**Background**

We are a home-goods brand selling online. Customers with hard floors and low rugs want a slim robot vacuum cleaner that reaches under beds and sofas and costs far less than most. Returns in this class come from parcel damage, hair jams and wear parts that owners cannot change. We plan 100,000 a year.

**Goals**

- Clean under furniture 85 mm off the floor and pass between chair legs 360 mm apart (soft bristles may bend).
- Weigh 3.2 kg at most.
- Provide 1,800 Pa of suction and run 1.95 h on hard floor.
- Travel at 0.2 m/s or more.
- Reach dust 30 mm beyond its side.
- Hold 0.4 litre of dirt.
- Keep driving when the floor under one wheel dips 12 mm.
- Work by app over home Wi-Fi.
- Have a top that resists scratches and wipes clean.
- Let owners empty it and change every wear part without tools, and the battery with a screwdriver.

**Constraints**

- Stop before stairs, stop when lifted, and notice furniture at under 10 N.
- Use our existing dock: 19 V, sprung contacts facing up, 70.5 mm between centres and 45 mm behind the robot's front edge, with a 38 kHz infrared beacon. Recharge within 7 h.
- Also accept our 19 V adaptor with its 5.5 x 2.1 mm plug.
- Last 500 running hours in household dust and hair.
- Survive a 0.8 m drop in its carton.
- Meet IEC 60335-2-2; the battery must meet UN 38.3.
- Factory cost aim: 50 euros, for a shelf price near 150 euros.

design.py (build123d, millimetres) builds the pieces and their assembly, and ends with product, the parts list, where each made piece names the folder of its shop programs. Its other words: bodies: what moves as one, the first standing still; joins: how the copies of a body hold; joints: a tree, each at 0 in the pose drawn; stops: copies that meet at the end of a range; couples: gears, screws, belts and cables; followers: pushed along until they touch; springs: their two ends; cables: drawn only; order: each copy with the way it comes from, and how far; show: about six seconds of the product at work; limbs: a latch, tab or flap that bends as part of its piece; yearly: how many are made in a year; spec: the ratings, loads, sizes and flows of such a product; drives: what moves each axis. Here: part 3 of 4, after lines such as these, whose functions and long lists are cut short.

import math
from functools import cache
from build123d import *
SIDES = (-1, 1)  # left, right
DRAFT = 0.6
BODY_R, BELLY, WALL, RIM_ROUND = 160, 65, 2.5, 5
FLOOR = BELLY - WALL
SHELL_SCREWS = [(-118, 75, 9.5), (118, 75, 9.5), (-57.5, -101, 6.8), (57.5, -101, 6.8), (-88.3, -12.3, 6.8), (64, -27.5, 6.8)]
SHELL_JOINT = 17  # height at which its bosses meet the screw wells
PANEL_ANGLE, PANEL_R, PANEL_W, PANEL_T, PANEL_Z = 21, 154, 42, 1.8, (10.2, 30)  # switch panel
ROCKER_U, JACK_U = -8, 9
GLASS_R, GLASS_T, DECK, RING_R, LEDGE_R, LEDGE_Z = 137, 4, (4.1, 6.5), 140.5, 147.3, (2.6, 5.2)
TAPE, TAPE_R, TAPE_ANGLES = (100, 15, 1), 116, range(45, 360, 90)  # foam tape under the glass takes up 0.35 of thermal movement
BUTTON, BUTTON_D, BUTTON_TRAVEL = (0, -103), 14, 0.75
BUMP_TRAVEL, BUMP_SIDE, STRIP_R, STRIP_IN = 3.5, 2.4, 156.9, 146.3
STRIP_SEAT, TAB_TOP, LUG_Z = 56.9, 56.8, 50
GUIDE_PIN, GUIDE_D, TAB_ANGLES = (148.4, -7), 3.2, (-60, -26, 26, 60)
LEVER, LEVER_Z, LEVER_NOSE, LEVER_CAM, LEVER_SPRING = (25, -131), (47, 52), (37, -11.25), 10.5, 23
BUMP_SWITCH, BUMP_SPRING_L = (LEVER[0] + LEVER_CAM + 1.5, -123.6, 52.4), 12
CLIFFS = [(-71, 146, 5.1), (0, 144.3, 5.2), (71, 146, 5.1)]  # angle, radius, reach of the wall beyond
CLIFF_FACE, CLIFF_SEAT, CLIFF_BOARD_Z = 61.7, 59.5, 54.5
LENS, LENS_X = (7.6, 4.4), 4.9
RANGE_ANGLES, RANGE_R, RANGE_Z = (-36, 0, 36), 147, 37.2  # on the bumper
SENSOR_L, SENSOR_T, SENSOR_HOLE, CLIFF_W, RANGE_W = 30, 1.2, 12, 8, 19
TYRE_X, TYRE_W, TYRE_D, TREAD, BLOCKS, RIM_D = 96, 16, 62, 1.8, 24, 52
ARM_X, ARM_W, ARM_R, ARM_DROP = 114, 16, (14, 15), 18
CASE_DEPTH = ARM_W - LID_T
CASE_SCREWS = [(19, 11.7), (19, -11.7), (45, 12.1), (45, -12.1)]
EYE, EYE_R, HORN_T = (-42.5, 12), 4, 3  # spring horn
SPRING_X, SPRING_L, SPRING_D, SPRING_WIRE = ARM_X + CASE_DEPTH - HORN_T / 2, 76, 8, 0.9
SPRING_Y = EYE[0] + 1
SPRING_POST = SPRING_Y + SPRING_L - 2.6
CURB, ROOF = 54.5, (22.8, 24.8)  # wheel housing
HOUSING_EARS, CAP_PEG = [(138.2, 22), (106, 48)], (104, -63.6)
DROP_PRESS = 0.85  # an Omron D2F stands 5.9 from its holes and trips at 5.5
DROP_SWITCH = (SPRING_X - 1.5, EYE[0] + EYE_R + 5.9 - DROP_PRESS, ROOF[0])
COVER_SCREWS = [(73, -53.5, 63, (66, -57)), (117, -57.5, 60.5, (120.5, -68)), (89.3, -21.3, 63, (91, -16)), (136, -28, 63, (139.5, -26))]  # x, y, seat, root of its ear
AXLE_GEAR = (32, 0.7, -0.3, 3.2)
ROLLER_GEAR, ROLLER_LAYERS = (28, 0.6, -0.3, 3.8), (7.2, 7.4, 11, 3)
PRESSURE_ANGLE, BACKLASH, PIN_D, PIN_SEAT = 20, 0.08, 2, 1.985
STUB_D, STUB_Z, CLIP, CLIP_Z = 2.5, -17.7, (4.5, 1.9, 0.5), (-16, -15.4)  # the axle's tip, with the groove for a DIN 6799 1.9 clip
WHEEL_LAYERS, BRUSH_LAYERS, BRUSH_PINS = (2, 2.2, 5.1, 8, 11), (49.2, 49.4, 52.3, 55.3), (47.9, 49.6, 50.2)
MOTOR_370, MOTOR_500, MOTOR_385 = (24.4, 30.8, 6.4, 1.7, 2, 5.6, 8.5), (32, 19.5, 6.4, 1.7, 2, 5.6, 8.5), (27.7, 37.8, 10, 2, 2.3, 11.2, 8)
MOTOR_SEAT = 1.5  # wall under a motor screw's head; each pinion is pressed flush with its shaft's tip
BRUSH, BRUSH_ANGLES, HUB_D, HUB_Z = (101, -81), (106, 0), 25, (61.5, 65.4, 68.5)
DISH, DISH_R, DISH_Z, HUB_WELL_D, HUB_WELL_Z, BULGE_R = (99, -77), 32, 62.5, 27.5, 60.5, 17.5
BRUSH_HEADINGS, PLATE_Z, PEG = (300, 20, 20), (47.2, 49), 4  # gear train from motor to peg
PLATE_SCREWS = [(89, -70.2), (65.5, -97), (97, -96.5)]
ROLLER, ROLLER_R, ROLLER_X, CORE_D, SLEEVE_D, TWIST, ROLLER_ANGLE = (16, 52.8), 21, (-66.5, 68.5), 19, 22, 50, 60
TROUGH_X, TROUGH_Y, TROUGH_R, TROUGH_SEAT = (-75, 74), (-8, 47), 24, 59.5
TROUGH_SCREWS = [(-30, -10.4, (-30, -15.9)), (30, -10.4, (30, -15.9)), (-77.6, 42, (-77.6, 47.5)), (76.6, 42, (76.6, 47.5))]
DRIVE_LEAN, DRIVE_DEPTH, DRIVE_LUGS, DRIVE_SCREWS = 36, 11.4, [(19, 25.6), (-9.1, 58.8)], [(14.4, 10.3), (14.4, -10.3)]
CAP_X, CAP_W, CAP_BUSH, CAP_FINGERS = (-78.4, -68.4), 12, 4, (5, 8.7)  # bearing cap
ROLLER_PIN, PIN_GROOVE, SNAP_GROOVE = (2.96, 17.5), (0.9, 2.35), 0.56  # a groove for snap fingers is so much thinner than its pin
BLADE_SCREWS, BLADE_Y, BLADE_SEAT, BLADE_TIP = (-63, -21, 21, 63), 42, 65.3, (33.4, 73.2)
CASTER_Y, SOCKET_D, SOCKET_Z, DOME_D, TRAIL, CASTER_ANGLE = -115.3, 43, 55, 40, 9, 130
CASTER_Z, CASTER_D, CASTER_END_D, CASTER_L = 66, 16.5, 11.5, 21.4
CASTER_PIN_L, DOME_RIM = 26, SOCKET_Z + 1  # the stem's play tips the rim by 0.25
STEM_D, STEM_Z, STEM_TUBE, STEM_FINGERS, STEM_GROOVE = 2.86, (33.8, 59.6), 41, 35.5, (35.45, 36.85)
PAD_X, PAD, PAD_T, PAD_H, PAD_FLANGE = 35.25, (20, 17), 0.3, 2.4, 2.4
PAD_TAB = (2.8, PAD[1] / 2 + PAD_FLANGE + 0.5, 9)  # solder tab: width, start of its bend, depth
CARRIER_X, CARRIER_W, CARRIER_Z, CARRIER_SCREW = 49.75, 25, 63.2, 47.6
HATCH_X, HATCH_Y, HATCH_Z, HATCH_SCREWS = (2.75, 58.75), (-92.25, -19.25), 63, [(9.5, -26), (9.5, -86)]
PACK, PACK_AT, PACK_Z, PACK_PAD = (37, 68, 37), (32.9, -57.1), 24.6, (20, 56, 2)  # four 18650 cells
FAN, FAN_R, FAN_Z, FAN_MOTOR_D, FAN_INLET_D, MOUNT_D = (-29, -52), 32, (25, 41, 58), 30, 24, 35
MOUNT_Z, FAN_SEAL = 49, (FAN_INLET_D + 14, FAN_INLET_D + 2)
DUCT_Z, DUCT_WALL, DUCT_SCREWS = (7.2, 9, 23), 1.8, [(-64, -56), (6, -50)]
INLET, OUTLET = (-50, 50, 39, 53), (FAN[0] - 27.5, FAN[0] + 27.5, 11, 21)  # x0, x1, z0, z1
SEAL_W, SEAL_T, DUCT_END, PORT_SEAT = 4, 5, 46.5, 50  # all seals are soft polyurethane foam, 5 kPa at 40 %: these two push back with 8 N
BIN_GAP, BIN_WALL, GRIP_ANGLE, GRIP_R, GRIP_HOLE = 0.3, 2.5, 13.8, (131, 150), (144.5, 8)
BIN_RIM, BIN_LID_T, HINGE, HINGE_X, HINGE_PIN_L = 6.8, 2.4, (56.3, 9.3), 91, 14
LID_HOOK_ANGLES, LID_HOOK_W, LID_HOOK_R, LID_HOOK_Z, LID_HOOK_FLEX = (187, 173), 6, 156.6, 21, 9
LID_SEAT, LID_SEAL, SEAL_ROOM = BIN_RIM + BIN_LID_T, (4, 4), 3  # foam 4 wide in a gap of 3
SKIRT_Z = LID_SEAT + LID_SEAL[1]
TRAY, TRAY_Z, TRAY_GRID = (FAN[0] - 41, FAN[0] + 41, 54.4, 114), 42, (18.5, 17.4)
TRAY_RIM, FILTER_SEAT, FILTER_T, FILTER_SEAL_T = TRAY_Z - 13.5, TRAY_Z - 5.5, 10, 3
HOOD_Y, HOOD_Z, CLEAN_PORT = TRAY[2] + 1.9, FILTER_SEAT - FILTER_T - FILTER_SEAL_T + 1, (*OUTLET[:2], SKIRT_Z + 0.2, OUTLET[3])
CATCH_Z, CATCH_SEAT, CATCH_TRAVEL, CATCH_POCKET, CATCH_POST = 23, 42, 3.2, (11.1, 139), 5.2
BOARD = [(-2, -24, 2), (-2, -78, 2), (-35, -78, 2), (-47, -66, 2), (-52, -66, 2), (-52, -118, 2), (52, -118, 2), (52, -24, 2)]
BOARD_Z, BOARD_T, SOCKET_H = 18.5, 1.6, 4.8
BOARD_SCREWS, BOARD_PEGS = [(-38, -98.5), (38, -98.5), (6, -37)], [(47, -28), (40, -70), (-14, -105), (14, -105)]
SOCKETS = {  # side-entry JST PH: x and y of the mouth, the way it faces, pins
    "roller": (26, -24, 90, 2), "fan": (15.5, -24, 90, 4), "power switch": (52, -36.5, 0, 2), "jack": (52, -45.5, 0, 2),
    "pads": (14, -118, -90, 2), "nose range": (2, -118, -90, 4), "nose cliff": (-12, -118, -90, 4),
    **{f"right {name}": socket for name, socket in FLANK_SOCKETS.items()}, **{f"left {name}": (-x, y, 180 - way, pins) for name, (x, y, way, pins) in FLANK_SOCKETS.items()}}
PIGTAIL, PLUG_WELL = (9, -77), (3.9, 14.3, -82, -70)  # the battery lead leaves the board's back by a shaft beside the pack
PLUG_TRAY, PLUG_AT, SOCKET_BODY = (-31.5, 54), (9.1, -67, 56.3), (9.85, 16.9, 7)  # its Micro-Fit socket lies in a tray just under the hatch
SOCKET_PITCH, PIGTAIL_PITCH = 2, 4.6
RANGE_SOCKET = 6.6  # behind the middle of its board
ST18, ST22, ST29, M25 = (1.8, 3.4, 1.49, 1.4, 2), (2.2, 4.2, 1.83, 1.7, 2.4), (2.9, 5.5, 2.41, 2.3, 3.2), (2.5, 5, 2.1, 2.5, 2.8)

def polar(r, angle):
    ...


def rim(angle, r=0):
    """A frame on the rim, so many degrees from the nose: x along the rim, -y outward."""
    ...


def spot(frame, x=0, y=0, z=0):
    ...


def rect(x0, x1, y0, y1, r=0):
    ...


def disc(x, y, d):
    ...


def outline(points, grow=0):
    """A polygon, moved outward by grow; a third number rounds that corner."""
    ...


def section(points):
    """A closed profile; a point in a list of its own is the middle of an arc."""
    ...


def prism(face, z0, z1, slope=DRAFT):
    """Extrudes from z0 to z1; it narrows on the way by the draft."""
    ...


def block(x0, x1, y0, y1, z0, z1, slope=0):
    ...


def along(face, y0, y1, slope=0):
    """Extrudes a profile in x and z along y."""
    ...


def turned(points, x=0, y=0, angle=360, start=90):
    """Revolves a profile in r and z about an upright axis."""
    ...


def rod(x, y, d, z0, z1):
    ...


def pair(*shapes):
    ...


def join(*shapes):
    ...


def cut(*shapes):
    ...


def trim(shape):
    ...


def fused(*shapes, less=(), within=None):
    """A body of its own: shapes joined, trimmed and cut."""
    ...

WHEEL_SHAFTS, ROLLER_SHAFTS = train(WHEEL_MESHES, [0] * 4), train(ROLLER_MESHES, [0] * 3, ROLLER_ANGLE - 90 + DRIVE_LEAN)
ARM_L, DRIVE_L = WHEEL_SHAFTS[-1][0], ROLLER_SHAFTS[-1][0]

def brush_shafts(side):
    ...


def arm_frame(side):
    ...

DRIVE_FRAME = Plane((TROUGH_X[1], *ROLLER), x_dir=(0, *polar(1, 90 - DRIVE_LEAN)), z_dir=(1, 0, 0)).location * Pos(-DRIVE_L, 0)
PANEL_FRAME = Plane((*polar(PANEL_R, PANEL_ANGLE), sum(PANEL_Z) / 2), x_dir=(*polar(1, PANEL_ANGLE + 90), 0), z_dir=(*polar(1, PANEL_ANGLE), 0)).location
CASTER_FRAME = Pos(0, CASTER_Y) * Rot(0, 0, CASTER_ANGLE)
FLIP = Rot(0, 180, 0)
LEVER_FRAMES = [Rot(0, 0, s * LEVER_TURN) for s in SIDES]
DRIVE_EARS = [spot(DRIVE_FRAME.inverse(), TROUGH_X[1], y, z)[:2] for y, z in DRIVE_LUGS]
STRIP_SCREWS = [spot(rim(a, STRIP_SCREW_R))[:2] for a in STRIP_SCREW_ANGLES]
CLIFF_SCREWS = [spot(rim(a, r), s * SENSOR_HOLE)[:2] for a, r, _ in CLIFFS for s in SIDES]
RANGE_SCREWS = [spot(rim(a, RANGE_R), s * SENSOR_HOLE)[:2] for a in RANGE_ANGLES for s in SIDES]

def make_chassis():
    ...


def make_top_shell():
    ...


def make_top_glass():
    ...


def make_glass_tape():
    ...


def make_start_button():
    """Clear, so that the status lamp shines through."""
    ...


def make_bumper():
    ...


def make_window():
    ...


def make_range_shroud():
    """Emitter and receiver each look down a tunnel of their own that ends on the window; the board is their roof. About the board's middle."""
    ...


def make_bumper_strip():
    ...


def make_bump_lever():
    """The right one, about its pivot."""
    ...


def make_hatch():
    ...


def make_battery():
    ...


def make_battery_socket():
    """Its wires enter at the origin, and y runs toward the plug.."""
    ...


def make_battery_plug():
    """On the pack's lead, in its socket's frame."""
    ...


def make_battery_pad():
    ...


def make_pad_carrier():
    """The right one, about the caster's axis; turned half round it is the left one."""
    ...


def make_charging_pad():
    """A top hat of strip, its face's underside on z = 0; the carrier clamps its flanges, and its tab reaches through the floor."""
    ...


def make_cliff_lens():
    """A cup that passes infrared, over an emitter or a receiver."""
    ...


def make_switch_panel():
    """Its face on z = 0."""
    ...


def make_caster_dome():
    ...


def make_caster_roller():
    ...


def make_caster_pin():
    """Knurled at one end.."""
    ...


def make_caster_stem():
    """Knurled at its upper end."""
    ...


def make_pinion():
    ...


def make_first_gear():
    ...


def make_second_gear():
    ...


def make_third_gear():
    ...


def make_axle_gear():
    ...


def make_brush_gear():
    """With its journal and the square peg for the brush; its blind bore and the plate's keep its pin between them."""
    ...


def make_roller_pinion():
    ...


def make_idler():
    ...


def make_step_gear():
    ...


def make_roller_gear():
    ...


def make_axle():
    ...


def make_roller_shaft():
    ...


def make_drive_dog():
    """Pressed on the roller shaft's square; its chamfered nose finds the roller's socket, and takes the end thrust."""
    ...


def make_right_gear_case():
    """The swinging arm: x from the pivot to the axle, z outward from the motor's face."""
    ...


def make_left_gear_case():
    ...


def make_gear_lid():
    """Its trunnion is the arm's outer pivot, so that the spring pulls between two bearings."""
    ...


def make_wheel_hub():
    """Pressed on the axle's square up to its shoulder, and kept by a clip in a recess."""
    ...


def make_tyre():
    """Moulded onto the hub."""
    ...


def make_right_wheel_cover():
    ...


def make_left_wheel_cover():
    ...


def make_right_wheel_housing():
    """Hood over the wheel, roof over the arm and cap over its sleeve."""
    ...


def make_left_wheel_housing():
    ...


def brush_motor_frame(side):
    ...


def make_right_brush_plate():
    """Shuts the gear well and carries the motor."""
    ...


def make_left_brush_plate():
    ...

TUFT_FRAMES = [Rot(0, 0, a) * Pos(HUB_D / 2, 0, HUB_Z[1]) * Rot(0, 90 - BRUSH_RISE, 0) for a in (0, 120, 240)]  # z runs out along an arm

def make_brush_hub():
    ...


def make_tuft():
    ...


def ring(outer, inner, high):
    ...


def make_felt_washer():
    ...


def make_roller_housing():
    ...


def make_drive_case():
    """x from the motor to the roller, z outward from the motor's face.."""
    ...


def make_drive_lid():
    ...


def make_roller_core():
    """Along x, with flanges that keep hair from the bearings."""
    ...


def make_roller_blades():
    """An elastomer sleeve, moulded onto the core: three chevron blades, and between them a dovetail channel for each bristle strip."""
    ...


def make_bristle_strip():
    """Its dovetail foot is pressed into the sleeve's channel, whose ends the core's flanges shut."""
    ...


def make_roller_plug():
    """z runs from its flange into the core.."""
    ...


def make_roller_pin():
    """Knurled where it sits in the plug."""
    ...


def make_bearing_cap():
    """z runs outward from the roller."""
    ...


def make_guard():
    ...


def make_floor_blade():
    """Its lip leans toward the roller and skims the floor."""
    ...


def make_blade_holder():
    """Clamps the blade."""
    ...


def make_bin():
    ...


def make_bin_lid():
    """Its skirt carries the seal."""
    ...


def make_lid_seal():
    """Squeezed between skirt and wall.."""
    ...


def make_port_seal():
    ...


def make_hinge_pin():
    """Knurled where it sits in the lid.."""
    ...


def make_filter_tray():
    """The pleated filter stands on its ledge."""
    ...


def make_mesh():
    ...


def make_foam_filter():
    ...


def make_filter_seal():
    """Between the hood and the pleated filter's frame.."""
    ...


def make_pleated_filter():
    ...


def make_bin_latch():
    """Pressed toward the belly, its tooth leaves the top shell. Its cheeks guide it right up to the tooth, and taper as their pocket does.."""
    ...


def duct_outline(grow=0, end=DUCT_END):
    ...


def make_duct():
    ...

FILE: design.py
def make_duct_lid():
    top, seam, _ = DUCT_Z
    end = DUCT_END
    with BuildPart() as p:
        join(prism(duct_outline(0, end - 0.5), top, seam, 0), block(FAN[0] - 32, FAN[0] + 32, end - DUCT_WALL, end, seam, OUTLET[2] - SEAL_W, DRAFT))
        join(prism(duct_outline(-DUCT_WALL - 0.1, end - 2), seam, seam + 1.2, 0) - prism(duct_outline(-DUCT_WALL - 1.3, end - 3.2), seam, seam + 1.2, 0))  # spigot
        join(block(OUTLET[0] + 0.3, OUTLET[1] - 0.3, end - 2.5, end, seam, OUTLET[2]))
    return p.part


def seal_frame(window):
    l, w = window[1] - window[0], window[3] - window[2]
    with BuildPart() as p:
        with BuildSketch():
            RectangleRounded(l + 2 * SEAL_W, w + 2 * SEAL_W, 3)
            RectangleRounded(l, w, 2, mode=Mode.SUBTRACT)
        extrude(amount=SEAL_T)
    return p.part


def make_inlet_seal():
    return seal_frame(INLET)


def make_outlet_seal():
    return seal_frame(OUTLET)


def make_fan_seal():
    return ring(*FAN_SEAL, 3)


def make_fan_mount():
    r, seat = MOUNT_D / 2, FAN_Z[2]
    with BuildPart() as p:
        join(turned([(r - 6, FLOOR), (r, FLOOR), (r + 0.12, MOUNT_Z), (FAN_MOTOR_D / 2 + 0.6, MOUNT_Z), (FAN_MOTOR_D / 2 - 0.2, MOUNT_Z + 1), (FAN_MOTOR_D / 2 - 0.2, seat), (r - 6, seat)]))
    return p.part


def make_fan_housing():
    top, back, end = FAN_Z
    with BuildPart() as p:
        join(rod(0, 0, 2 * FAN_R, top, back), block(-FAN_R - 3, 0, 15, FAN_R - 0.5, top, back), rod(0, 0, FAN_MOTOR_D, back, end))
        cut(rod(0, 0, 2 * FAN_R - 3, top + 1.5, back - 1.5), block(-FAN_R - 3, 0, 16.5, FAN_R - 2, top + 1.5, back - 1.5), rod(0, 0, FAN_INLET_D, top, top + 2), rod(0, 0, 3.06, back - 2, end - 3))
    return p.part


def make_fan_impeller():
    top, back, end = FAN_Z
    vane = section([(11, 0), [(18.5, 5)], (23.6, 12.2), (22.9, 12.7), [(18, 5.7)], (11, 1)])
    with BuildPart() as p:
        join(turned([(0, back - 7), (2.5, back - 7), (6, back - 4), (27, back - 4), (27, back - 2.5), (1.5, back - 2.5), (1.5, end - 3.2), (0, end - 3.2)]),
             turned([(FAN_INLET_D / 2, top + 2), (FAN_INLET_D / 2 + 1, top + 2), (27, top + 5), (27, top + 6), (FAN_INLET_D / 2, top + 3)]))
        join(fused([Rot(0, 0, a) * prism(vane, top + 2, back - 3, 0) for a in range(0, 360, 40)], within=turned([(0, top + 2.5), (FAN_INLET_D / 2, top + 2.5), (27, top + 5.5), (27, back), (0, back)])))
    return p.part


# ---------------------------------------------------------------- boards


def bare_board(plan, holes, thickness):
    with BuildPart() as p:
        with BuildSketch():
            add(plan)
            with Locations(*holes):
                Circle(ST22[4] / 2, mode=Mode.SUBTRACT)
        extrude(amount=thickness)
    return p.part


def make_main_board():
    """Parts face the top shell, so its x is the robot's -x."""
    return bare_board(outline([(-x, y, r) for x, y, r in BOARD]), [(-x, y) for x, y in BOARD_SCREWS], BOARD_T)


def sensor_board(plan):
    return bare_board(plan, [(s * SENSOR_HOLE, 0) for s in SIDES], SENSOR_T)


def make_cliff_board():
    return sensor_board(rect(-SENSOR_L / 2, SENSOR_L / 2, -CLIFF_W / 2, CLIFF_W / 2, 1))


def make_range_board():
    """Its front edge follows the bumper."""
    l, w = SENSOR_L / 2, RANGE_W / 2
    return sensor_board(section([(l, w), (-l, w), (-l, 0.7 - w), [(0, -w)], (l, 0.7 - w)]))


# ---------------------------------------------------------------- bought parts


def motor_can(motor):
    d, length, boss, boss_h, shaft, _, pitch = motor
    with BuildPart() as p:
        join(turned([(0, boss_h), (boss / 2, boss_h), (boss / 2, 0), (d / 2 - 0.8, 0), (d / 2, -0.8), (d / 2, 3 - length), (d / 2 - 0.5, 3 - length), (d / 2 - 0.5, -length),
                     (boss / 2, -length), (boss / 2, -length - 1.5), (0, -length - 1.5)]))
        join([block(s * d / 3 - 0.2, s * d / 3 + 0.2, -1.2, 1.2, -length - 2.2, -length) for s in SIDES])  # terminals
        cut(rod(0, 0, shaft + 0.04, -length - 2, 3), [rod(0, s * pitch, M25[0], -3, 0) for s in SIDES])
    return p.part


def motor_shaft(motor, magnet=False):
    _, length, _, _, shaft, reach, _ = motor
    with BuildPart() as p:
        join(rod(0, 0, shaft, -length - (7 if magnet else 1), reach))
        chamfer(p.edges().group_by(Axis.Z)[-1], 0.2)
        if magnet:
            join(rod(0, 0, 13, -length - 7, -length - 4.2))  # eight-pole encoder disc
    return p.part


def make_encoder():
    """The Hall board on the wheel motor's terminals, with its socket."""
    z = -MOTOR_370[1] - 2.2
    with BuildPart() as p:
        join(rod(0, 0, 23, z - 1.2, z), block(-4.5, 4.5, -10.5, -7, z - 5.7, z - 1), [Rot(0, 0, a) * block(7, 8.5, -2, 2, z - 4.6, z - 1) for a in (57, 124)])
        cut(rod(0, 0, 5, z - 2, z))
    return p.part


def screw(size, length, pointed=True):
    """Pan head with a cross recess."""
    d, head, high = size[:3]
    tip = [(0.1 * d, -length), (d / 2, 0.8 * d - length)] if pointed else [(0.38 * d, -length), (d / 2, 0.3 - length)]
    with BuildPart() as p:
        join(turned([(0, -length), *tip, (d / 2, 0), (head / 2, 0), (head / 2, 0.55 * high), (head / 3, high), (0, high)]))
        slot = along(outline([(-0.27 * head, high), (0.27 * head, high), (0.08 * head, 0.35 * high), (-0.08 * head, 0.35 * high)]), -0.07 * head, 0.07 * head)
        cut(slot, Rot(0, 0, 90) * slot)
    return p.part


def dowel(d, length):
    with BuildPart() as p:
        join(rod(0, 0, d, 0, length))
        chamfer(p.edges().filter_by(GeomType.CIRCLE), d / 10)
    return p.part


def bush(bore, outside, length):
    with BuildPart() as p:
        add(ring(outside, bore, length))
        chamfer(p.edges().filter_by(GeomType.CIRCLE), 0.2)
    return p.part


def coil(outer, wire, length):
    return ring(outer, outer - 2 * wire, length)


LATCH_COIL, BUMP_COIL = (8.5, 0.6, CATCH_SEAT - CATCH_Z - 2), (5, 0.4, BUMP_SPRING_L)  # outside, wire, fitted length


def make_wheel_spring():
    return coil(SPRING_D, SPRING_WIRE, SPRING_L)


def make_latch_spring():
    return coil(*LATCH_COIL)


def make_bump_spring():
    return coil(*BUMP_COIL)


def make_e_clip():
    with BuildPart() as p:
        add(ring(*CLIP))
        cut(prism(outline([(0, -0.8), (2.4, -0.9), (2.4, 0.9), (0, 0.8)]), 0, CLIP[2], 0))
    return p.part


def make_microswitch():
    with BuildPart() as p:
        join(block(-6.4, 6.4, -1.5, 5, 0, 5.8))
        chamfer(p.edges().filter_by(Axis.Z), 0.4)
        join([block(x - 0.25, x + 0.25, -5, -1, 2.3, 3.5) for x in (-5.08, 0, 5.08)])
        cut([rod(x, 0, 2, 0, 5.8) for x in (-3.25, 3.25)], along(disc(-1.5, 2.9, 1.7), 2.8, 6))
    return p.part


def make_microswitch_plunger():
    with BuildPart() as p:
        join(along(disc(-1.5, 2.9, 1.6), 3.8, 5.9))
        fillet(p.edges().group_by(Axis.Y)[-1], 0.3)
    return p.part


def make_tact_switch():
    with BuildPart() as p:
        join(block(-3, 3, -3, 3, 0, 3.5), [block(-4.5, 4.5, s * 2.25 - 0.35, s * 2.25 + 0.35, 0, 0.3) for s in SIDES])
        cut(rod(0, 0, 3.7, 2.2, 4))
    return p.part


def make_tact_plunger():
    with BuildPart() as p:
        join(rod(0, 0, 3.5, 2.7, 5))
        chamfer(p.edges().group_by(Axis.Z)[-1], 0.15)
    return p.part


def make_power_switch():
    with BuildPart() as p:
        join(prism(rect(-7.5, 7.5, -5.25, 5.25, 1), 0, 1.5, 0), block(-6.6, 6.6, -4.1, 4.1, -10.5, 0), [block(x - 0.4, x + 0.4, -1.4, 1.4, -16.5, -10) for x in (0, 5)])
        join(pair(along(outline([(6.55, -PANEL_T + 0.3), (7.3, -2.4), (6.55, -6.8)]), -1.9, 1.9)))  # snap wedges
        cut(block(-5.6, 5.6, -3.4, 3.4, -4, 2), along(disc(0, 0.75, 1.3), -3.85, 3.85))
    return p.part


def make_power_rocker():
    """About its pivot."""
    with BuildPart() as p:
        join(along(disc(0, 0, 10.9), -3.25, 3.25))
        trim(along(outline([(0, 1.05), (5.45, 2.1), (5.45, -2), (-5.45, -2), (-5.45, 2.1)]), -4, 4))
        join(along(disc(0, 0, 1.2), -3.8, 3.8))
    return p.part


def make_jack():
    with BuildPart() as p:
        join(turned([(0, -13), (3.25, -13), (3.25, -8), (4, -8), (4, 0), (5, 0), (5, 2), (2.9, 2), (2.9, -7), (1, -7), (1, 0.5), (0, 0.5)]))
    return p.part


def make_jack_nut():
    with BuildPart() as p:
        with BuildSketch():
            RegularPolygon(6.5, 6, major_radius=False)
            Circle(4, mode=Mode.SUBTRACT)
        extrude(amount=4)
    return p.part


# ---------------------------------------------------------------- assembly: of a pair, the left one comes first


def switch_frame(x, y, z, plunger_x):
    """A microswitch that lies against its stand at z, its plunger toward the nose."""
    return Pos(x, y, z) * Rot(180, 0, 0) if plunger_x < x else Pos(x, y, z - 5.8) * Rot(0, 0, 180)


def on_shaft(shaft, z):
    return Pos(*shaft[:2], z) * Rot(0, 0, shaft[2])


def from_belly(points, z):
    return [Pos(*p[:2], z) for p in points]


def from_inside(points, z):
    return [Pos(*p[:2], z) * FLIP for p in points]


def mirrored(points):
    return [(s * x, *rest) for s in SIDES for x, *rest in points]


def at_levers(x, y, z):
    """A place in the right bump lever's group, on both sides."""
    return [turn * Pos(s * x, y, z) for s, turn in zip(SIDES, LEVER_FRAMES)]


def seal_place(window, y, lean=0):
    return Pos((window[0] + window[1]) / 2, y + SEAL_T, (window[2] + window[3]) / 2) * Rot(90 - lean, 0, 0)


ARMS, BRUSH_TRAINS, BRUSH_MOTORS = [arm_frame(s) for s in SIDES], [brush_shafts(s) for s in SIDES], [brush_motor_frame(s) for s in SIDES]
HUBS = [Pos(s * BRUSH[0], BRUSH[1]) * Rot(0, 0, a) for s, a in zip(SIDES, BRUSH_ANGLES)]
DROP_SWITCHES = [switch_frame(s * DROP_SWITCH[0], *DROP_SWITCH[1:], s * SPRING_X) for s in SIDES]
BUMP_SWITCHES = [turn * switch_frame(s * BUMP_SWITCH[0], *BUMP_SWITCH[1:], s * (LEVER[0] + LEVER_CAM)) for s, turn in zip(SIDES, LEVER_FRAMES)]
CLIFF_FRAMES, RANGE_FRAMES = [rim(a, r) for a, r, _ in CLIFFS], [rim(a, RANGE_R) * Pos(0, 0, RANGE_Z) * FLIP for a in RANGE_ANGLES]

ROLLER_FRAME = Pos(0, *ROLLER) * Rot(ROLLER_ANGLE, 0, 0)
PLUG_FRAME, CAP_FRAME = Pos(ROLLER_X[0] - 1.5, *ROLLER) * Rot(0, 90, 0), Pos(CAP_X[1], *ROLLER) * Rot(0, -90, 0)
CASTER_AXLE = CASTER_FRAME * Pos(TRAIL, 0, CASTER_Z) * Rot(90, 0, 0)
ROCKER_FRAME, JACK_FRAME, START_FRAME = PANEL_FRAME * Pos(ROCKER_U, 0), PANEL_FRAME * Pos(JACK_U, 0), Pos(*BUTTON, BOARD_Z - BOARD_T) * FLIP
TRAY_CENTRE, LEVER_MID, TOWARD_TAIL = Pos((TRAY[0] + TRAY[1]) / 2, (TRAY[2] + TRAY[3]) / 2), sum(LEVER_Z) / 2, Rot(-90, 0, 0)
LEVERS = [place * Rot(0, 90 - 90 * s, 0) for s, place in zip(SIDES, at_levers(*LEVER, LEVER_MID))]
BUMP_SPRINGS = [place * TOWARD_TAIL for place in at_levers(LEVER[0] + LEVER_SPRING, LEVER[1] - 0.5, LEVER_MID)]
ROCKER_TILT = 11

if __name__ == "__main__":
    switch_screw, small_screw, big_screw, motor_screw = screw(ST18, 10), screw(ST22, 6.5), screw(ST29, 9.5), screw(M25, 4, pointed=False)
    pinion, first_gear, second_gear, third_gear, axle_gear, brush_gear = make_pinion(), make_first_gear(), make_second_gear(), make_third_gear(), make_axle_gear(), make_brush_gear()
    gear_lid, axle, wheel_hub, tyre, wheel_spring = make_gear_lid(), make_axle(), make_wheel_hub(), make_tyre(), make_wheel_spring()
    brush_hub, tuft, felt_washer, bristle_strip = make_brush_hub(), make_tuft(), make_felt_washer(), make_bristle_strip()
    charging_pad, pad_carrier, cliff_lens, cliff_board, range_board = make_charging_pad(), make_pad_carrier(), make_cliff_lens(), make_cliff_board(), make_range_board()
    bump_lever, bump_spring, microswitch, plunger = make_bump_lever(), make_bump_spring(), make_microswitch(), make_microswitch_plunger()
    wheel_motor, wheel_rotor, encoder, brush_motor, brush_rotor = motor_can(MOTOR_370), motor_shaft(MOTOR_370, magnet=True), make_encoder(), motor_can(MOTOR_500), motor_shaft(MOTOR_500)
    wheel_pin, brush_pin, drive_pin, hinge_dowel, axle_bush, washer = dowel(PIN_D, 16), dowel(PIN_D, 10), dowel(PIN_D, 12), make_hinge_pin(), bush(4, 8, 8), ring(6, 2.7, 0.5)
    glass_tape, range_shroud, axle_clip = make_glass_tape(), make_range_shroud(), make_e_clip()
    assembly = Compound(children=[
        Location() * make_chassis(),  # Chassis-1
        Location() * make_top_shell(),  # Top shell-1
        Location() * make_top_glass(),  # Top glass-1
        *[rim(a, TAPE_R) * Pos(0, 0, GLASS_T) * glass_tape for a in TAPE_ANGLES],  # Glass tape
        Pos(*BUTTON) * make_start_button(),  # Start button-1
        *[place * big_screw for place in from_belly(SHELL_SCREWS, SHELL_JOINT + 2)],  # Shell screw
        Location() * make_bumper(),  # Bumper-1
        Location() * make_window(),  # Window-1
        Location() * make_bumper_strip(),  # Bumper strip-1
        *[place * small_screw for place in from_belly(STRIP_SCREWS, STRIP_SEAT + 1.5)],  # Strip screw
        *[place * bump_lever for place in LEVERS],  # Bump lever
        *[place * FLIP * washer for place in at_levers(*LEVER, LEVER_Z[0] - 0.2)],  # Lever washer
        *[place * FLIP * small_screw for place in at_levers(*LEVER, LEVER_Z[0] - 0.7)],  # Lever screw
        *[place * bump_spring for place in BUMP_SPRINGS],  # Bump spring
        *[place * microswitch for place in BUMP_SWITCHES],  # Bump switch
        *[place * plunger for place in BUMP_SWITCHES],  # Bump plunger
        *[place * FLIP * switch_screw for place in at_levers(BUMP_SWITCH[0] + 3.25, BUMP_SWITCH[1], BUMP_SWITCH[2] - 5.8)],  # Switch screw
        Location() * make_hatch(),  # Hatch-1
        *[place * small_screw for place in from_belly(HATCH_SCREWS, HATCH_Z)],  # Hatch screw
        Pos(*PACK_AT, PACK_Z) * make_battery(),  # Battery-1
        Pos(*PLUG_AT) * make_battery_socket(),  # Battery socket-1
        Pos(*PLUG_AT) * make_battery_plug(),  # Battery plug-1
        Pos(*PACK_AT, HATCH_Z - 2) * make_battery_pad(),  # Battery pad-1
        *[Pos(s * PAD_X, CASTER_Y, BELLY) * charging_pad for s in SIDES],  # Charging pad
        *[Pos(0, CASTER_Y) * Rot(0, 0, 90 - 90 * s) * pad_carrier for s in SIDES],  # Pad carrier
        *[place * small_screw for place in from_inside(mirrored([(CARRIER_SCREW, CASTER_Y)]), 56)],  # Carrier screw
        *[place * Pos(s * LENS_X, 0) * cliff_lens for place in CLIFF_FRAMES for s in SIDES],  # Cliff lens
        *[place * Pos(0, 0, CLIFF_BOARD_Z - SENSOR_T) * cliff_board for place in CLIFF_FRAMES],  # Cliff board
        *[place * small_screw for place in from_inside(CLIFF_SCREWS, CLIFF_BOARD_Z - SENSOR_T)],  # Cliff screw
        *[rim(a, RANGE_R) * range_shroud for a in RANGE_ANGLES],  # Range shroud
        *[place * range_board for place in RANGE_FRAMES],  # Range board
        *[place * small_screw for place in from_belly(RANGE_SCREWS, RANGE_Z)],  # Range screw
        Pos(0, 0, BOARD_Z) * FLIP * make_main_board(),  # Main board-1
        *[place * small_screw for place in from_inside(BOARD_SCREWS, BOARD_Z - BOARD_T)],  # Board screw
        START_FRAME * make_tact_switch(),  # Start switch-1
        START_FRAME * make_tact_plunger(),  # Start plunger-1
        PANEL_FRAME * make_switch_panel(),  # Switch panel-1
        ROCKER_FRAME * make_power_switch(),  # Power switch-1
        ROCKER_FRAME * Pos(0, 0, 0.75) * Rot(0, -ROCKER_TILT, 0) * make_power_rocker(),  # Power rocker-1
        JACK_FRAME * make_jack(),  # Jack-1
        JACK_FRAME * Pos(0, 0, -PANEL_T - 4) * make_jack_nut(),  # Jack nut-1
        CASTER_FRAME * make_caster_dome(),  # Caster dome-1
        CASTER_FRAME * make_caster_stem(),  # Caster stem-1
        CASTER_AXLE * make_caster_roller(),  # Caster roller-1
        CASTER_AXLE * Pos(0, 0, -CASTER_PIN_L / 2) * make_caster_pin(),  # Caster pin-1
        Location() * make_left_wheel_cover(),  # Left wheel cover-1
        Location() * make_right_wheel_cover(),  # Right wheel cover-1
        *[Pos(x, y, seat) * small_screw for x, y, seat, _ in mirrored(COVER_SCREWS)],  # Cover screw
        Location() * make_left_wheel_housing(),  # Left wheel housing-1
        Location() * make_right_wheel_housing(),  # Right wheel housing-1
        *[place * small_screw for place in from_inside(mirrored(HOUSING_EARS), CURB - 2)],  # Housing screw
        *[place * microswitch for place in DROP_SWITCHES],  # Drop switch
        *[place * Pos(0, -DROP_PRESS) * plunger for place in DROP_SWITCHES],  # Drop plunger
        *[Pos(s * SPRING_X, SPRING_Y, EYE[1]) * TOWARD_TAIL * wheel_spring for s in SIDES],  # Wheel spring
        *[Pos(s * SPRING_X, SPRING_POST, EYE[1] - 1.2) * washer for s in SIDES],  # Spring washer
        *[place * small_screw for place in from_inside(mirrored([(SPRING_X, SPRING_POST)]), EYE[1] - 1.2)],  # Spring screw
        ARMS[0] * make_left_gear_case(),  # Left gear case-1
        ARMS[1] * make_right_gear_case(),  # Right gear case-1
        *[arm * Pos(0, 0, CASE_DEPTH) * gear_lid for arm in ARMS],  # Gear lid
        *[arm * Pos(x, y, ARM_W) * small_screw for arm in ARMS for x, y in CASE_SCREWS],  # Case screw
        *[arm * wheel_motor for arm in ARMS],  # Wheel motor
        *[arm * wheel_rotor for arm in ARMS],  # Wheel rotor
        *[arm * Rot(0, 0, 90 - 90 * s) * encoder for s, arm in zip(SIDES, ARMS)],  # Encoder
        *[arm * Pos(0, s * MOTOR_370[6], MOTOR_SEAT) * motor_screw for arm in ARMS for s in SIDES],  # Wheel motor screw
        *[arm * Pos(x, y, 0.8) * wheel_pin for arm in ARMS for x, y, _ in WHEEL_SHAFTS[1:4]],  # Wheel pin
        *[arm * on_shaft(WHEEL_SHAFTS[0], WHEEL_LAYERS[0]) * pinion for arm in ARMS],  # Wheel pinion
        *[arm * on_shaft(WHEEL_SHAFTS[1], WHEEL_LAYERS[1]) * first_gear for arm in ARMS],  # First gear
        *[arm * on_shaft(WHEEL_SHAFTS[2], WHEEL_LAYERS[2]) * second_gear for arm in ARMS],  # Second gear
        *[arm * on_shaft(WHEEL_SHAFTS[3], WHEEL_LAYERS[3]) * third_gear for arm in ARMS],  # Third gear
        *[arm * Pos(ARM_L, 0, WHEEL_LAYERS[4] + AXLE_GEAR[3]) * Rot(180, 0, 0) * axle_gear for arm in ARMS],  # Axle gear
        *[arm * Pos(ARM_L, 0) * axle_bush for arm in ARMS],  # Axle bush
        *[arm * Pos(ARM_L, 0) * axle for arm in ARMS],  # Axle
        *[arm * Pos(ARM_L, 0, TYRE_X - ARM_X) * wheel_hub for arm in ARMS],  # Wheel hub
        *[arm * Pos(ARM_L, 0, TYRE_X - ARM_X) * tyre for arm in ARMS],  # Tyre
        *[arm * Pos(ARM_L, 0, CLIP_Z[1] - CLIP[2] - 0.02) * axle_clip for arm in ARMS],  # Axle clip
        Location() * make_left_brush_plate(),  # Left brush plate-1
        Location() * make_right_brush_plate(),  # Right brush plate-1
        *[place * small_screw for place in from_inside(mirrored(PLATE_SCREWS), PLATE_Z[0])],  # Plate screw
        *[place * brush_motor for place in BRUSH_MOTORS],  # Brush motor
        *[place * brush_rotor for place in BRUSH_MOTORS],  # Brush rotor
        *[place * Pos(0, s * MOTOR_500[6], MOTOR_SEAT) * motor_screw for place in BRUSH_MOTORS for s in SIDES],  # Brush motor screw
        *[Pos(x, y, z) * brush_pin for shafts in BRUSH_TRAINS for (x, y, _), z in zip(shafts[1:], BRUSH_PINS)],  # Brush pin
        *[on_shaft(shafts[0], BRUSH_LAYERS[0]) * pinion for shafts in BRUSH_TRAINS],  # Brush pinion
        *[on_shaft(shafts[k], BRUSH_LAYERS[k]) * first_gear for k in (1, 2) for shafts in BRUSH_TRAINS],  # Reduction gear
        *[on_shaft(shafts[3], BRUSH_LAYERS[3]) * brush_gear for shafts in BRUSH_TRAINS],  # Brush gear
        *[place * Pos(0, 0, HUB_WELL_Z) * felt_washer for place in HUBS],  # Felt washer
        *[place * brush_hub for place in HUBS],  # Brush hub
        *[place * arm * tuft for place in HUBS for arm in TUFT_FRAMES],  # Tuft
        Location() * make_roller_housing(),  # Roller housing-1
        *[place * small_screw for place in from_belly(TROUGH_SCREWS, TROUGH_SEAT + 1.5)],  # Trough screw
        DRIVE_FRAME * make_drive_case(),  # Drive case-1
        DRIVE_FRAME * Pos(0, 0, DRIVE_DEPTH) * make_drive_lid(),  # Drive lid-1
        *[DRIVE_FRAME * place * small_screw for place in from_belly(DRIVE_EARS, 2) + from_belly(DRIVE_SCREWS, DRIVE_DEPTH + 1.8)],  # Drive screw
        DRIVE_FRAME * motor_can(MOTOR_385),  # Roller motor-1
        DRIVE_FRAME * motor_shaft(MOTOR_385),  # Roller rotor-1
        *[DRIVE_FRAME * Pos(0, s * MOTOR_385[6], MOTOR_SEAT) * motor_screw for s in SIDES],  # Roller motor screw
        *[DRIVE_FRAME * Pos(x, y, 0.8) * drive_pin for x, y, _ in ROLLER_SHAFTS[1:3]],  # Drive pin
        DRIVE_FRAME * on_shaft(ROLLER_SHAFTS[0], ROLLER_LAYERS[0]) * make_roller_pinion(),  # Roller pinion-1
        DRIVE_FRAME * on_shaft(ROLLER_SHAFTS[1], ROLLER_LAYERS[1]) * make_idler(),  # Idler-1
        DRIVE_FRAME * on_shaft(ROLLER_SHAFTS[2], ROLLER_LAYERS[2]) * Rot(180, 0, 0) * make_step_gear(),  # Step gear-1
        DRIVE_FRAME * on_shaft(ROLLER_SHAFTS[3], ROLLER_LAYERS[3]) * make_roller_gear(),  # Roller gear-1
        DRIVE_FRAME * on_shaft(ROLLER_SHAFTS[3], 0) * make_roller_shaft(),  # Roller shaft-1
        DRIVE_FRAME * on_shaft(ROLLER_SHAFTS[3], 0) * make_drive_dog(),  # Drive dog-1
        DRIVE_FRAME * Pos(DRIVE_L, 0, -1.4) * bush(4, 8, 4),  # Drive bush-1
        ROLLER_FRAME * make_roller_core(),  # Roller core-1
        ROLLER_FRAME * make_roller_blades(),  # Roller blades-1
        *[ROLLER_FRAME * Rot(a, 0, 0) * bristle_strip for a in (60, 180, 300)],  # Bristle strip
        PLUG_FRAME * make_roller_plug(),  # Roller plug-1
        PLUG_FRAME * Pos(0, 0, 7.5 - ROLLER_PIN[1]) * make_roller_pin(),  # Roller pin-1
        CAP_FRAME * make_bearing_cap(),  # Bearing cap-1
        CAP_FRAME * bush(3, 6, CAP_BUSH),  # Cap bush-1
        Location() * make_guard(),  # Guard-1
        Location() * make_floor_blade(),  # Floor blade-1
        Location() * make_blade_holder(),  # Blade holder-1
        *[Pos(x, BLADE_Y, BLADE_SEAT) * small_screw for x in BLADE_SCREWS],  # Blade screw
        Location() * make_bin(),  # Bin-1
        Location() * make_bin_lid(),  # Bin lid-1
        *[Pos(s * (HINGE_X - 8.5), *HINGE) * Rot(0, 90 * s, 0) * hinge_dowel for s in SIDES],  # Hinge pin
        Location() * make_lid_seal(),  # Lid seal-1
        Pos(FAN[0], HOOD_Y + 0.1 - LID_SEAL[0], SKIRT_Z) * TOWARD_TAIL * make_port_seal(),  # Port seal-1
        TRAY_CENTRE * Pos(0, 0, HOOD_Z) * make_filter_seal(),  # Filter seal-1
        Location() * make_filter_tray(),  # Filter tray-1
        TRAY_CENTRE * Pos(0, 0, TRAY_Z - 2.5) * make_mesh(),  # Mesh-1
        TRAY_CENTRE * Pos(0, 0, FILTER_SEAT) * make_foam_filter(),  # Foam filter-1
        TRAY_CENTRE * Pos(0, 0, FILTER_SEAT - FILTER_T) * make_pleated_filter(),  # Pleated filter-1
        Location() * make_bin_latch(),  # Bin latch-1
        Pos(0, GRIP_HOLE[0], CATCH_Z + 2) * make_latch_spring(),  # Latch spring-1
        Pos(0, GRIP_HOLE[0], CATCH_SEAT + 2) * ring(7, 3.2, 0.5),  # Latch washer-1
        Pos(0, GRIP_HOLE[0], CATCH_SEAT + 2.5) * small_screw,  # Latch screw-1
        seal_place(INLET, TROUGH_Y[1] - 0.2, DRAFT) * make_inlet_seal(),  # Inlet seal-1
        seal_place(OUTLET, DUCT_END) * make_outlet_seal(),  # Outlet seal-1
        Location() * make_duct(),  # Duct-1
        Location() * make_duct_lid(),  # Duct lid-1
        *[place * small_screw for place in from_inside(DUCT_SCREWS, DUCT_Z[2] - 2)],  # Duct screw
        Pos(*FAN, DUCT_Z[2]) * make_fan_seal(),  # Fan seal-1
        Pos(*FAN) * make_fan_mount(),  # Fan mount-1
        Pos(*FAN) * make_fan_housing(),  # Fan-1
        Pos(*FAN) * make_fan_impeller(),  # Impeller-1
    ])


# ---------------------------------------------------------------- leads

CORE_COLOURS = ("red", "black", "white", "yellow", "blue", "green")


def way(frame, x=0, y=0, z=1):
    return tuple((frame * Pos(x, y, z)).position - frame.position)


def row(frame, count, pitch):
    """Terminals along a frame's x."""
    return [spot(frame, (k - (count - 1) / 2) * pitch) for k in range(count)]


def socket_mouth(name):
    """A frame whose x leaves the socket and whose y runs from pin 1 along the pins, and their number."""
    if name == "battery":
        return Pos(*PIGTAIL, BOARD_Z) * Rot(0, 0, 90) * Rot(0, -90, 0), 3
    x, y, heading, pins = SOCKETS[name]
    return Pos(x, y, BOARD_Z - BOARD_T - SOCKET_H / 2) * Rot(0, 0, heading) * Rot(180, 0, 0), pins


def lead(socket, d, between, terminals, arrival, on="chassis", first=0, headings=None):
    """A core from each pin of a socket on the main board, red on pin 1; they run side by side, by the points between, to their terminals, which stand in the order of the pins."""
    mouth, pins = socket_mouth(socket)
    path = [mouth.position, *map(Vector, between), sum(map(Vector, terminals), Vector()) / len(terminals)]
    ways = [Vector(way(mouth, 1, 0, 0)), *map(Vector, headings or [(b - a).normalized() for a, b in zip(path, path[2:])]), Vector(arrival)]
    sides = [Vector(way(mouth, 0, 1, 0))]
    for before, ahead in zip(ways, ways[1:]):  # without twist
        sides.append(sides[-1] - (before + ahead) * (ahead.dot(sides[-1]) / (1 + ahead.dot(before))))
    first_to_last = Vector(terminals[-1]) - Vector(terminals[0])
    if first_to_last.dot(sides[-1]) < 0:  # the lead is twisted, so that each core meets its own terminal
        twist = sides[-1].get_signed_angle(first_to_last, ways[-1]) / (len(ways) - 1)
        sides = [side.rotate(Axis((0, 0, 0), ahead), k * twist) for k, (side, ahead) in enumerate(zip(sides, ways))]
    cores = []
    for k, end in enumerate(terminals):
        start = spot(mouth, 0, (first + k - (pins - 1) / 2) * (PIGTAIL_PITCH if socket == "battery" else SOCKET_PITCH))
        middle = [tuple(p + side * (k - (len(terminals) - 1) / 2) * d) for p, side in zip(path[1:-1], sides[1:])]
        through = [[on if point is end else "chassis", point, tuple(ahead)] for point, ahead in zip([start, *middle, end], ways)]
        cores.append({"d": d, "finish": f"{CORE_COLOURS[first + k]} rubber", "through": through})
    return cores


def motor_terminals(frame, motor):
    """The marked one comes first; with plus on it the shaft turns anticlockwise, seen from its tip."""
    return row(frame * Pos(0, 0, -motor[1] - 2.2), 2, motor[0] * 2 / 3)[::-1]


def flank_leads(n, side, hand):
    own = lambda *points: [(side * x, y, z) for x, y, z in points]
    up, arm, (dx, dy, dz), (bx, by, bz) = (0, 0, 1), ARMS[n], DROP_SWITCH, BUMP_SWITCH
    return [
        *lead(f"{hand} wheel", 0.8, own((69, -75, 13), (77, -53, 14), (78, -42, 22)), row(arm * Pos(0, -side * 10.5, -MOTOR_370[1] - 5.6), 6, 1.25)[::-side], way(arm, 0, side, 0), f"{hand} suspension"),
        *lead(f"{hand} drop", 0.9, own((66, -63, 10.5), (91, -41, 10), (108, -29, 18), (121, -23, 20)), own(*((x, dy + 5, dz - 2.9) for x in (dx, dx + 5))), (0, -1, 0)),  # NO and COM
        *lead(f"{hand} brush", 0.9, own((66, -87, 15)), motor_terminals(BRUSH_MOTORS[n], MOTOR_500)[::side], up),  # the left one is poled the other way, so both sweep inward
        *lead(f"{hand} cliff", 0.8, own((68, -106, 14), (111, -78, 19), (136, -58, 36)), row(CLIFF_FRAMES[2 * n] * Pos(0, 0, CLIFF_BOARD_Z - SENSOR_T), 4, 1), up),
        *lead(f"{hand} range", 0.8, own((44, -128, 19), (60, -116, 21), (66, -103, 19), (77, -103, 18)), row(RANGE_FRAMES[2 * n] * Pos(0, RANGE_SOCKET, SENSOR_T), 4, 1), up, "bumper"),
        *lead(f"{hand} bump", 0.9, own((29, -127, 23), (53, -114, 36)), [spot(at_levers(x, by + 4.3, bz - 3.5)[n]) for x in (bx - 5, bx)][::-side], up)]


PACK_LEAD = [{"d": 1.8, "finish": f"{colour} rubber", "through": [["chassis", (PLUG_AT[0] + u, PLUG_AT[1] + SOCKET_BODY[1] + 7.9, PLUG_AT[2]), (0, 1, 0)],
                                                                   ["chassis", (PACK_AT[0] - 16, -35.3 - 0.7 * u, 58.5), (1, 0, 0)]]} for u, colour in zip((3, 0, -3), CORE_COLOURS)]
cables = [
    *flank_leads(0, -1, "left"), *flank_leads(1, 1, "right"),
    *lead("nose range", 0.8, [(7, -129, 18), (22, -132, 19), (32, -139, 20), (22, -145, 20), (7, -139, 22)], row(RANGE_FRAMES[1] * Pos(0, RANGE_SOCKET, SENSOR_T), 4, 1), (0, 0, 1), "bumper"),  # with slack to plug it in before the bumper goes on
    *lead("nose cliff", 0.8, [(-14, -128, 20), (-11, -129, 36), (-3, -141, 45)], row(CLIFF_FRAMES[1] * Pos(0, 0, CLIFF_BOARD_Z - SENSOR_T), 4, 1), (0, 0, 1)),
    *lead("pads", 1.2, [(11, -125, 21), (-6, -122, 28), (-30, -108, 42)], [(-PAD_X, CASTER_Y + PAD_TAB[1] + 0.45, BELLY - PAD_TAB[2])], (0, 0, 1), first=1),
    *lead("pads", 1.2, [(19, -128, 22), (26, -117, 34), (34, -106, 45)], [(PAD_X, CASTER_Y + PAD_TAB[1] + 0.45, BELLY - PAD_TAB[2])], (0, 0, 1)),
    *lead("battery", 1.8, [(PIGTAIL[0], -72, 29), (PIGTAIL[0], -80, 41), (PIGTAIL[0], -78, 51)], row(Pos(*PLUG_AT), 3, 3)[::-1], (0, 1, 0)), *PACK_LEAD,  # AWG 20, with slack to lift the socket out
    *lead("roller", 1.2, [], motor_terminals(DRIVE_FRAME, MOTOR_385), (1, 0, 0)),
    *lead("fan", 0.9, [(13, -11, 24), (4, -17, 39), (-9, -32, 44)], row(Pos(*FAN, 45) * Rot(0, 0, -45) * Pos(0, FAN_MOTOR_D / 2), 4, 1), (*polar(1, 225), 0)),
    *lead("power switch", 0.9, [(74, -36, 13), (91, -22, 13), (88, 20, 12), (100, 41, 15)], row(ROCKER_FRAME * Pos(2.5, 0, -16.5), 2, 5)[::-1], way(PANEL_FRAME)),
    *lead("jack", 1.1, [(75, -41, 12), (91, -24, 9), (91, 21, 8.5), (106, 43, 9)], row(JACK_FRAME * Pos(0, 0, -13), 2, 3)[::-1], way(PANEL_FRAME)),
]


# ---------------------------------------------------------------- product


def one(*pieces, n=1):
    return [f"{piece}-{n}" for piece in pieces]


def many(piece, count, n=1):
    """The n-th set of so many copies."""
    return [f"{piece}-{(n - 1) * count + k + 1}" for k in range(count)]


def made(material, finish, *pieces, **more):
    return {piece: {"folder": piece.lower().replace(" ", "_"), "material": material, "finish": finish, **more} for piece in pieces}


def bought(name, *pieces, **more):
    return {piece: {"bought": name, **more} for piece in pieces}


def motor_pieces(name, motor, can, rotor, grams):
    threads = [{"male": False, "d": 2.5, "pitch": 0.45, "from": [0, s * motor[6], 0], "to": [0, s * motor[6], -3]} for s in SIDES]
    return {**bought(name, can, material="steel", finish="zinc steel", grams=grams[0], threads=threads), **bought(name, rotor, material="steel", finish="steel", grams=grams[1])}


def switch_pieces(name, case, moving, grams):
    return {**bought(name, *case, material="PA6", finish="black plastic", grams=grams[0]), **bought(name, *moving, material="PA6", finish="dark grey plastic", grams=grams[1])}


def hinge(name, on, frame, **more):
    return {"name": name, "type": "hinge", "on": on, "moves": name, "at": spot(frame), "axis": way(frame), **more}


def slide(name, on, at, axis, travel, **more):
    return {"name": name, "type": "slide", "on": on, "moves": name, "at": at, "axis": axis, "range": travel, **more}


def put(copies, side=None, travel=90, **more):
    return {"put": copies, **({"from": side, "travel": travel} if side else {}), **more}


def group(name, *steps):
    return {"group": name, "steps": list(steps)}


def gearing(joints, wheels, meshes):
    """Couples along a train; joints and wheels run from the motor to the output."""
    return [{"follows": joints[k], "drive": joints[k + 1], "ratio": -driven[0] / driver[0], "between": wheels[k:k + 2]} for k, (driver, driven) in enumerate(meshes)]


BLACK, NATURAL = "#1d1d20 plastic", "white plastic"
BELLYWARD, TOPWARD, NOSEWARD, TAILWARD, LEFTWARD, RIGHTWARD = (0, 0, 1), (0, 0, -1), (0, -1, 0), (0, 1, 0), (-1, 0, 0), (1, 0, 0)
ALONG_X = Rot(0, 90, 0)
WHEEL_MOTOR = "brushed DC motor 370, 12 V, 5600 rpm, 2 W, with knurled shaft and two-channel Hall encoder"

pieces = {
    **made("PC-ABS", BLACK, "Chassis", "Top shell", "Bumper", "Bumper strip", "Hatch", "Pad carrier", "Switch panel", "Caster dome", "Left wheel cover", "Right wheel cover",
           "Left wheel housing", "Right wheel housing", "Wheel hub", "Left brush plate", "Right brush plate", "Roller housing", "Roller core", "Roller plug", "Guard", "Blade holder",
           "Bin", "Bin lid", "Filter tray", "Duct", "Duct lid", "Range shroud"),
    **made("PC", "#101013 plastic", "Window", "Cliff lens"),
    **made("PC", "clear", "Start button"),
    **made("PA6-GF30", BLACK, "Left gear case", "Right gear case", "Gear lid", "Drive case", "Drive lid"),
    **made("acetal (POM)", NATURAL, "First gear", "Third gear", "Brush gear", "Idler", "Roller gear", "Bump lever", "Bearing cap", "Drive dog"),
    **made("acetal (POM)", BLACK, "Bin latch"),
    **made("PA6", NATURAL, "Wheel pinion", "Second gear", "Axle gear", "Roller pinion", "Step gear"),
    **made("PA6", NATURAL, "Brush pinion", folder="wheel_pinion"),
    **made("acetal (POM)", NATURAL, "Reduction gear", folder="first_gear"),
    **made("TPE", "#6f7a6c rubber", "Tyre"),
    **made("TPU", "#6d7d80 plastic", "Caster roller"),
    **made("TPU", "#63665f plastic", "Brush hub"),
    **made("TPE", "black rubber", "Roller blades"),
    **made("rubber NR", "black rubber", "Floor blade", "Fan mount"),
    **made("foam", "black foam", "Inlet seal", "Outlet seal", "Fan seal", "Port seal", "Filter seal", "Battery pad", "Foam filter"),
    **made("felt", "dark grey felt", "Felt washer"),
    **made("fabric", "white fabric", "Mesh"),
    **made("brass C260", "nickel", "Charging pad"),
    **made("cold-heading steel C10C", "zinc steel", "Axle", "Roller shaft", "Caster stem", "Caster pin", "Hinge pin", "Roller pin"),
    **made("spring steel", "steel", "Wheel spring", "Bump spring", "Latch spring"),
    **made("FR4", "green", "Main board"), **made("FR4", "black", "Cliff board", "Range board"),
    **bought("TAPPING 2.2x6.5", "Strip screw", "Hatch screw", "Carrier screw", "Cliff screw", "Range screw", "Board screw", "Cover screw", "Housing screw", "Spring screw",
             "Case screw", "Plate screw", "Trough screw", "Drive screw", "Blade screw", "Duct screw", "Lever screw", "Latch screw", finish="zinc steel"),
    **bought("TAPPING 1.8x10", "Switch screw"), **bought("TAPPING 2.9x9.5", "Shell screw"),
    **bought("ISO7045 M2.5x4", "Wheel motor screw", "Brush motor screw", "Roller motor screw"),  # each has a thread-locking patch
    **bought("ISO2338 2x10", "Brush pin"), **bought("ISO2338 2x12", "Drive pin"), **bought("ISO2338 2x16", "Wheel pin"),
    **bought("ISO7089 M3", "Latch washer"), **bought("DIN6799 1.9", "Axle clip"), **bought("ISO7089 M2.5", "Spring washer", "Lever washer"),
    **bought("JACK 5.5x2.1", "Jack"), **bought("ISO4035 M8x1", "Jack nut"),
    **bought("sintered bronze bush 4 x 8 x 8", "Axle bush", material="bronze", finish="bronze"),
    **bought("sintered bronze bush 4 x 8 x 4", "Drive bush", material="bronze", finish="bronze"),
    **bought("sintered bronze bush 3 x 6 x 4", "Cap bush", material="bronze", finish="bronze"),
    **motor_pieces(WHEEL_MOTOR, MOTOR_370, "Wheel motor", "Wheel rotor", (49, 3)), **bought(WHEEL_MOTOR, "Encoder", material="FR4", finish="green plastic", grams=2),
    **motor_pieces("brushed DC motor 500, 12 V, 5600 rpm, 1 W, with knurled shaft", MOTOR_500, "Brush motor", "Brush rotor", (44, 0.7)),
    **motor_pieces("brushed DC motor RS-385, 12 V, 9500 rpm, 7 W, with knurled shaft", MOTOR_385, "Roller motor", "Roller rotor", (75.2, 1.6)),
    **switch_pieces("brushless suction motor with impeller, volute and driver, 14.4 V 12 W, 16000 rpm, 1800 Pa", ["Fan"], ["Impeller"], (132, 18)),
    **switch_pieces("microswitch D2F with pin plunger, 1 A 30 V DC, 0.7 N", ["Drop switch", "Bump switch"], ["Drop plunger", "Bump plunger"], (0.5, 0.01)),
    **switch_pieces("tactile switch 6 x 6 x 5, surface mount, 1.6 N", ["Start switch"], ["Start plunger"], (0.25, 0.03)),
    **switch_pieces("rocker switch KCD11, on-off, 3 A, for a 13.5 x 8.5 cut-out", ["Power switch"], ["Power rocker"], (1.4, 0.5)),
    **bought("lithium-ion battery pack 14.4 V 2500 mAh, four 18650 cells, with protection board and thermistor", "Battery", material="steel", finish="blue plastic", grams=200),
    **bought("wire-to-wire connector Micro-Fit 3.0, three poles, 5 A", "Battery socket", "Battery plug", material="PA6", finish="black plastic", grams=0.8),
    **bought("double-sided acrylic foam tape 100 x 15 x 1", "Glass tape", material="foam", finish="grey foam"),
    **bought("toughened glass disc 274 x 4, printed black", "Top glass", material="glass", finish="black"),

    **bought("pleated HEPA filter 78 x 56 x 10", "Pleated filter", material="card", finish="white paper", grams=11),
    **bought("self-adhesive soft polyurethane foam strip 4 x 4, 5 kPa at 40 %", "Lid seal", material="foam", finish="black foam"),
    **bought("nylon bristle tuft, 0.2 mm filament", "Tuft", material="PA6", finish="black plastic", flexible=True),
    **bought("nylon strip brush with dovetail foot, 8 mm trim", "Bristle strip", material="PA6", finish="#2b2722 plastic", flexible=True),
}

bodies = {
    "chassis": one("Chassis"),
    "bumper": one("Bumper", "Window", "Bumper strip") + many("Strip screw", 6) + many("Range shroud", 3) + many("Range board", 3) + many("Range screw", 6),
    "caster": one("Caster dome", "Caster stem", "Caster pin"), "caster roller": one("Caster roller"),
    "roller": one("Roller gear", "Roller shaft", "Drive dog", "Roller core", "Roller blades", "Roller plug", "Roller pin") + many("Bristle strip", 3),
    "step gear": one("Step gear"), "idler": one("Idler"), "roller rotor": one("Roller rotor", "Roller pinion"), "fan": one("Impeller"),
    "bin": one("Bin", "Latch spring"), "bin latch": one("Bin latch", "Latch washer", "Latch screw"),
    "bin lid": one("Bin lid", "Lid seal", "Port seal", "Filter seal", "Filter tray", "Mesh", "Foam filter", "Pleated filter") + many("Hinge pin", 2),
    "start button": one("Start button"), "start plunger": one("Start plunger"), "power rocker": one("Power rocker"),
}
joins = [[f"{a}-1", f"{b}-1", how] for a, b, how in (
    ("Filter tray", "Bin lid", "snap"), ("Window", "Bumper", "glue"), ("Battery pad", "Hatch", "glue"), ("Start switch", "Main board", "solder"), ("Power switch", "Switch panel", "snap"),
    ("Caster stem", "Caster dome", "press"), ("Caster pin", "Caster dome", "press"), ("Drive dog", "Roller shaft", "press"), ("Guard", "Chassis", "snap"),
    ("Roller pinion", "Roller rotor", "press"), ("Roller gear", "Roller shaft", "press"), ("Drive bush", "Drive case", "press"), ("Roller blades", "Roller core", "overmould"),
    ("Roller plug", "Roller core", "weld"), ("Roller pin", "Roller plug", "press"), ("Cap bush", "Bearing cap", "press"),
    ("Duct lid", "Duct", "weld"), ("Inlet seal", "Roller housing", "glue"), ("Outlet seal", "Duct", "glue"), ("Fan seal", "Duct", "glue"), ("Fan mount", "Chassis", "press"), ("Fan", "Fan mount", "press"))]
joins += [[strip, "Roller blades-1", "snap"] for strip in many("Bristle strip", 3)] + [[pin, "Bin lid-1", "press"] for pin in many("Hinge pin", 2)]
joins += [[seal, "Bin lid-1", "glue"] for seal in one("Lid seal", "Port seal", "Filter seal")]
joins += [[pin, "Drive case-1", "press"] for pin in many("Drive pin", 2)]
joins += [[tape, piece, "glue"] for tape in many("Glass tape", 4) for piece in one("Top shell", "Top glass")] + [[shroud, "Bumper-1", "weld"] for shroud in many("Range shroud", 3)]
LID_HOOKS = ["left lid hook", "right lid hook"]
limbs = [{"name": name, "of": "Bin lid-1", "box": [(s * 19 - 4, 153, LID_SEAT + 0.5), (s * 19 + 4, 159, LID_HOOK_Z + 5)], "at": spot(rim(a, LID_HOOK_R - 0.8), z=LID_SEAT + 0.5), "axis": way(rim(a), -1, 0, 0),
          "range": [0, LID_HOOK_FLEX]} for name, s, a in zip(LID_HOOKS, SIDES, LID_HOOK_ANGLES)]
limbs += [{"name": f"caster finger {k}", "of": "Chassis-1", "box": [(2 * s - 1.2, CASTER_Y - 2, STEM_FINGERS - 0.5), (2 * s + 1.2, CASTER_Y + 2, STEM_TUBE - 0.1)],
           "at": (2.1 * s, CASTER_Y, STEM_TUBE - 0.1), "axis": (0, -s, 0), "range": [0, 4]} for k, s in enumerate(SIDES, 1)]
limbs += [{"name": f"cap finger {k}", "of": "Bearing cap-1", "box": [(2 * s - 1.2, -2, CAP_FINGERS[0] + 0.1), (2 * s + 1.2, 2, CAP_FINGERS[1] + 0.5)],
           "at": spot(CAP_FRAME, 2 * s, 0, CAP_FINGERS[0] + 0.1), "axis": way(CAP_FRAME, 0, s, 0), "range": [0, 5.5]} for k, s in enumerate(SIDES, 1)]
ROLLER_TRAIN = ["roller rotor", "idler", "step gear", "roller"]
SWAY_R = 600
SWAY = math.degrees(1 / ((SWAY_R + GUIDE_PIN[1] + BUMP_TRAVEL / 2) / BUMP_SIDE + GUIDE_PIN[0] / (BUMP_TRAVEL / 2)))
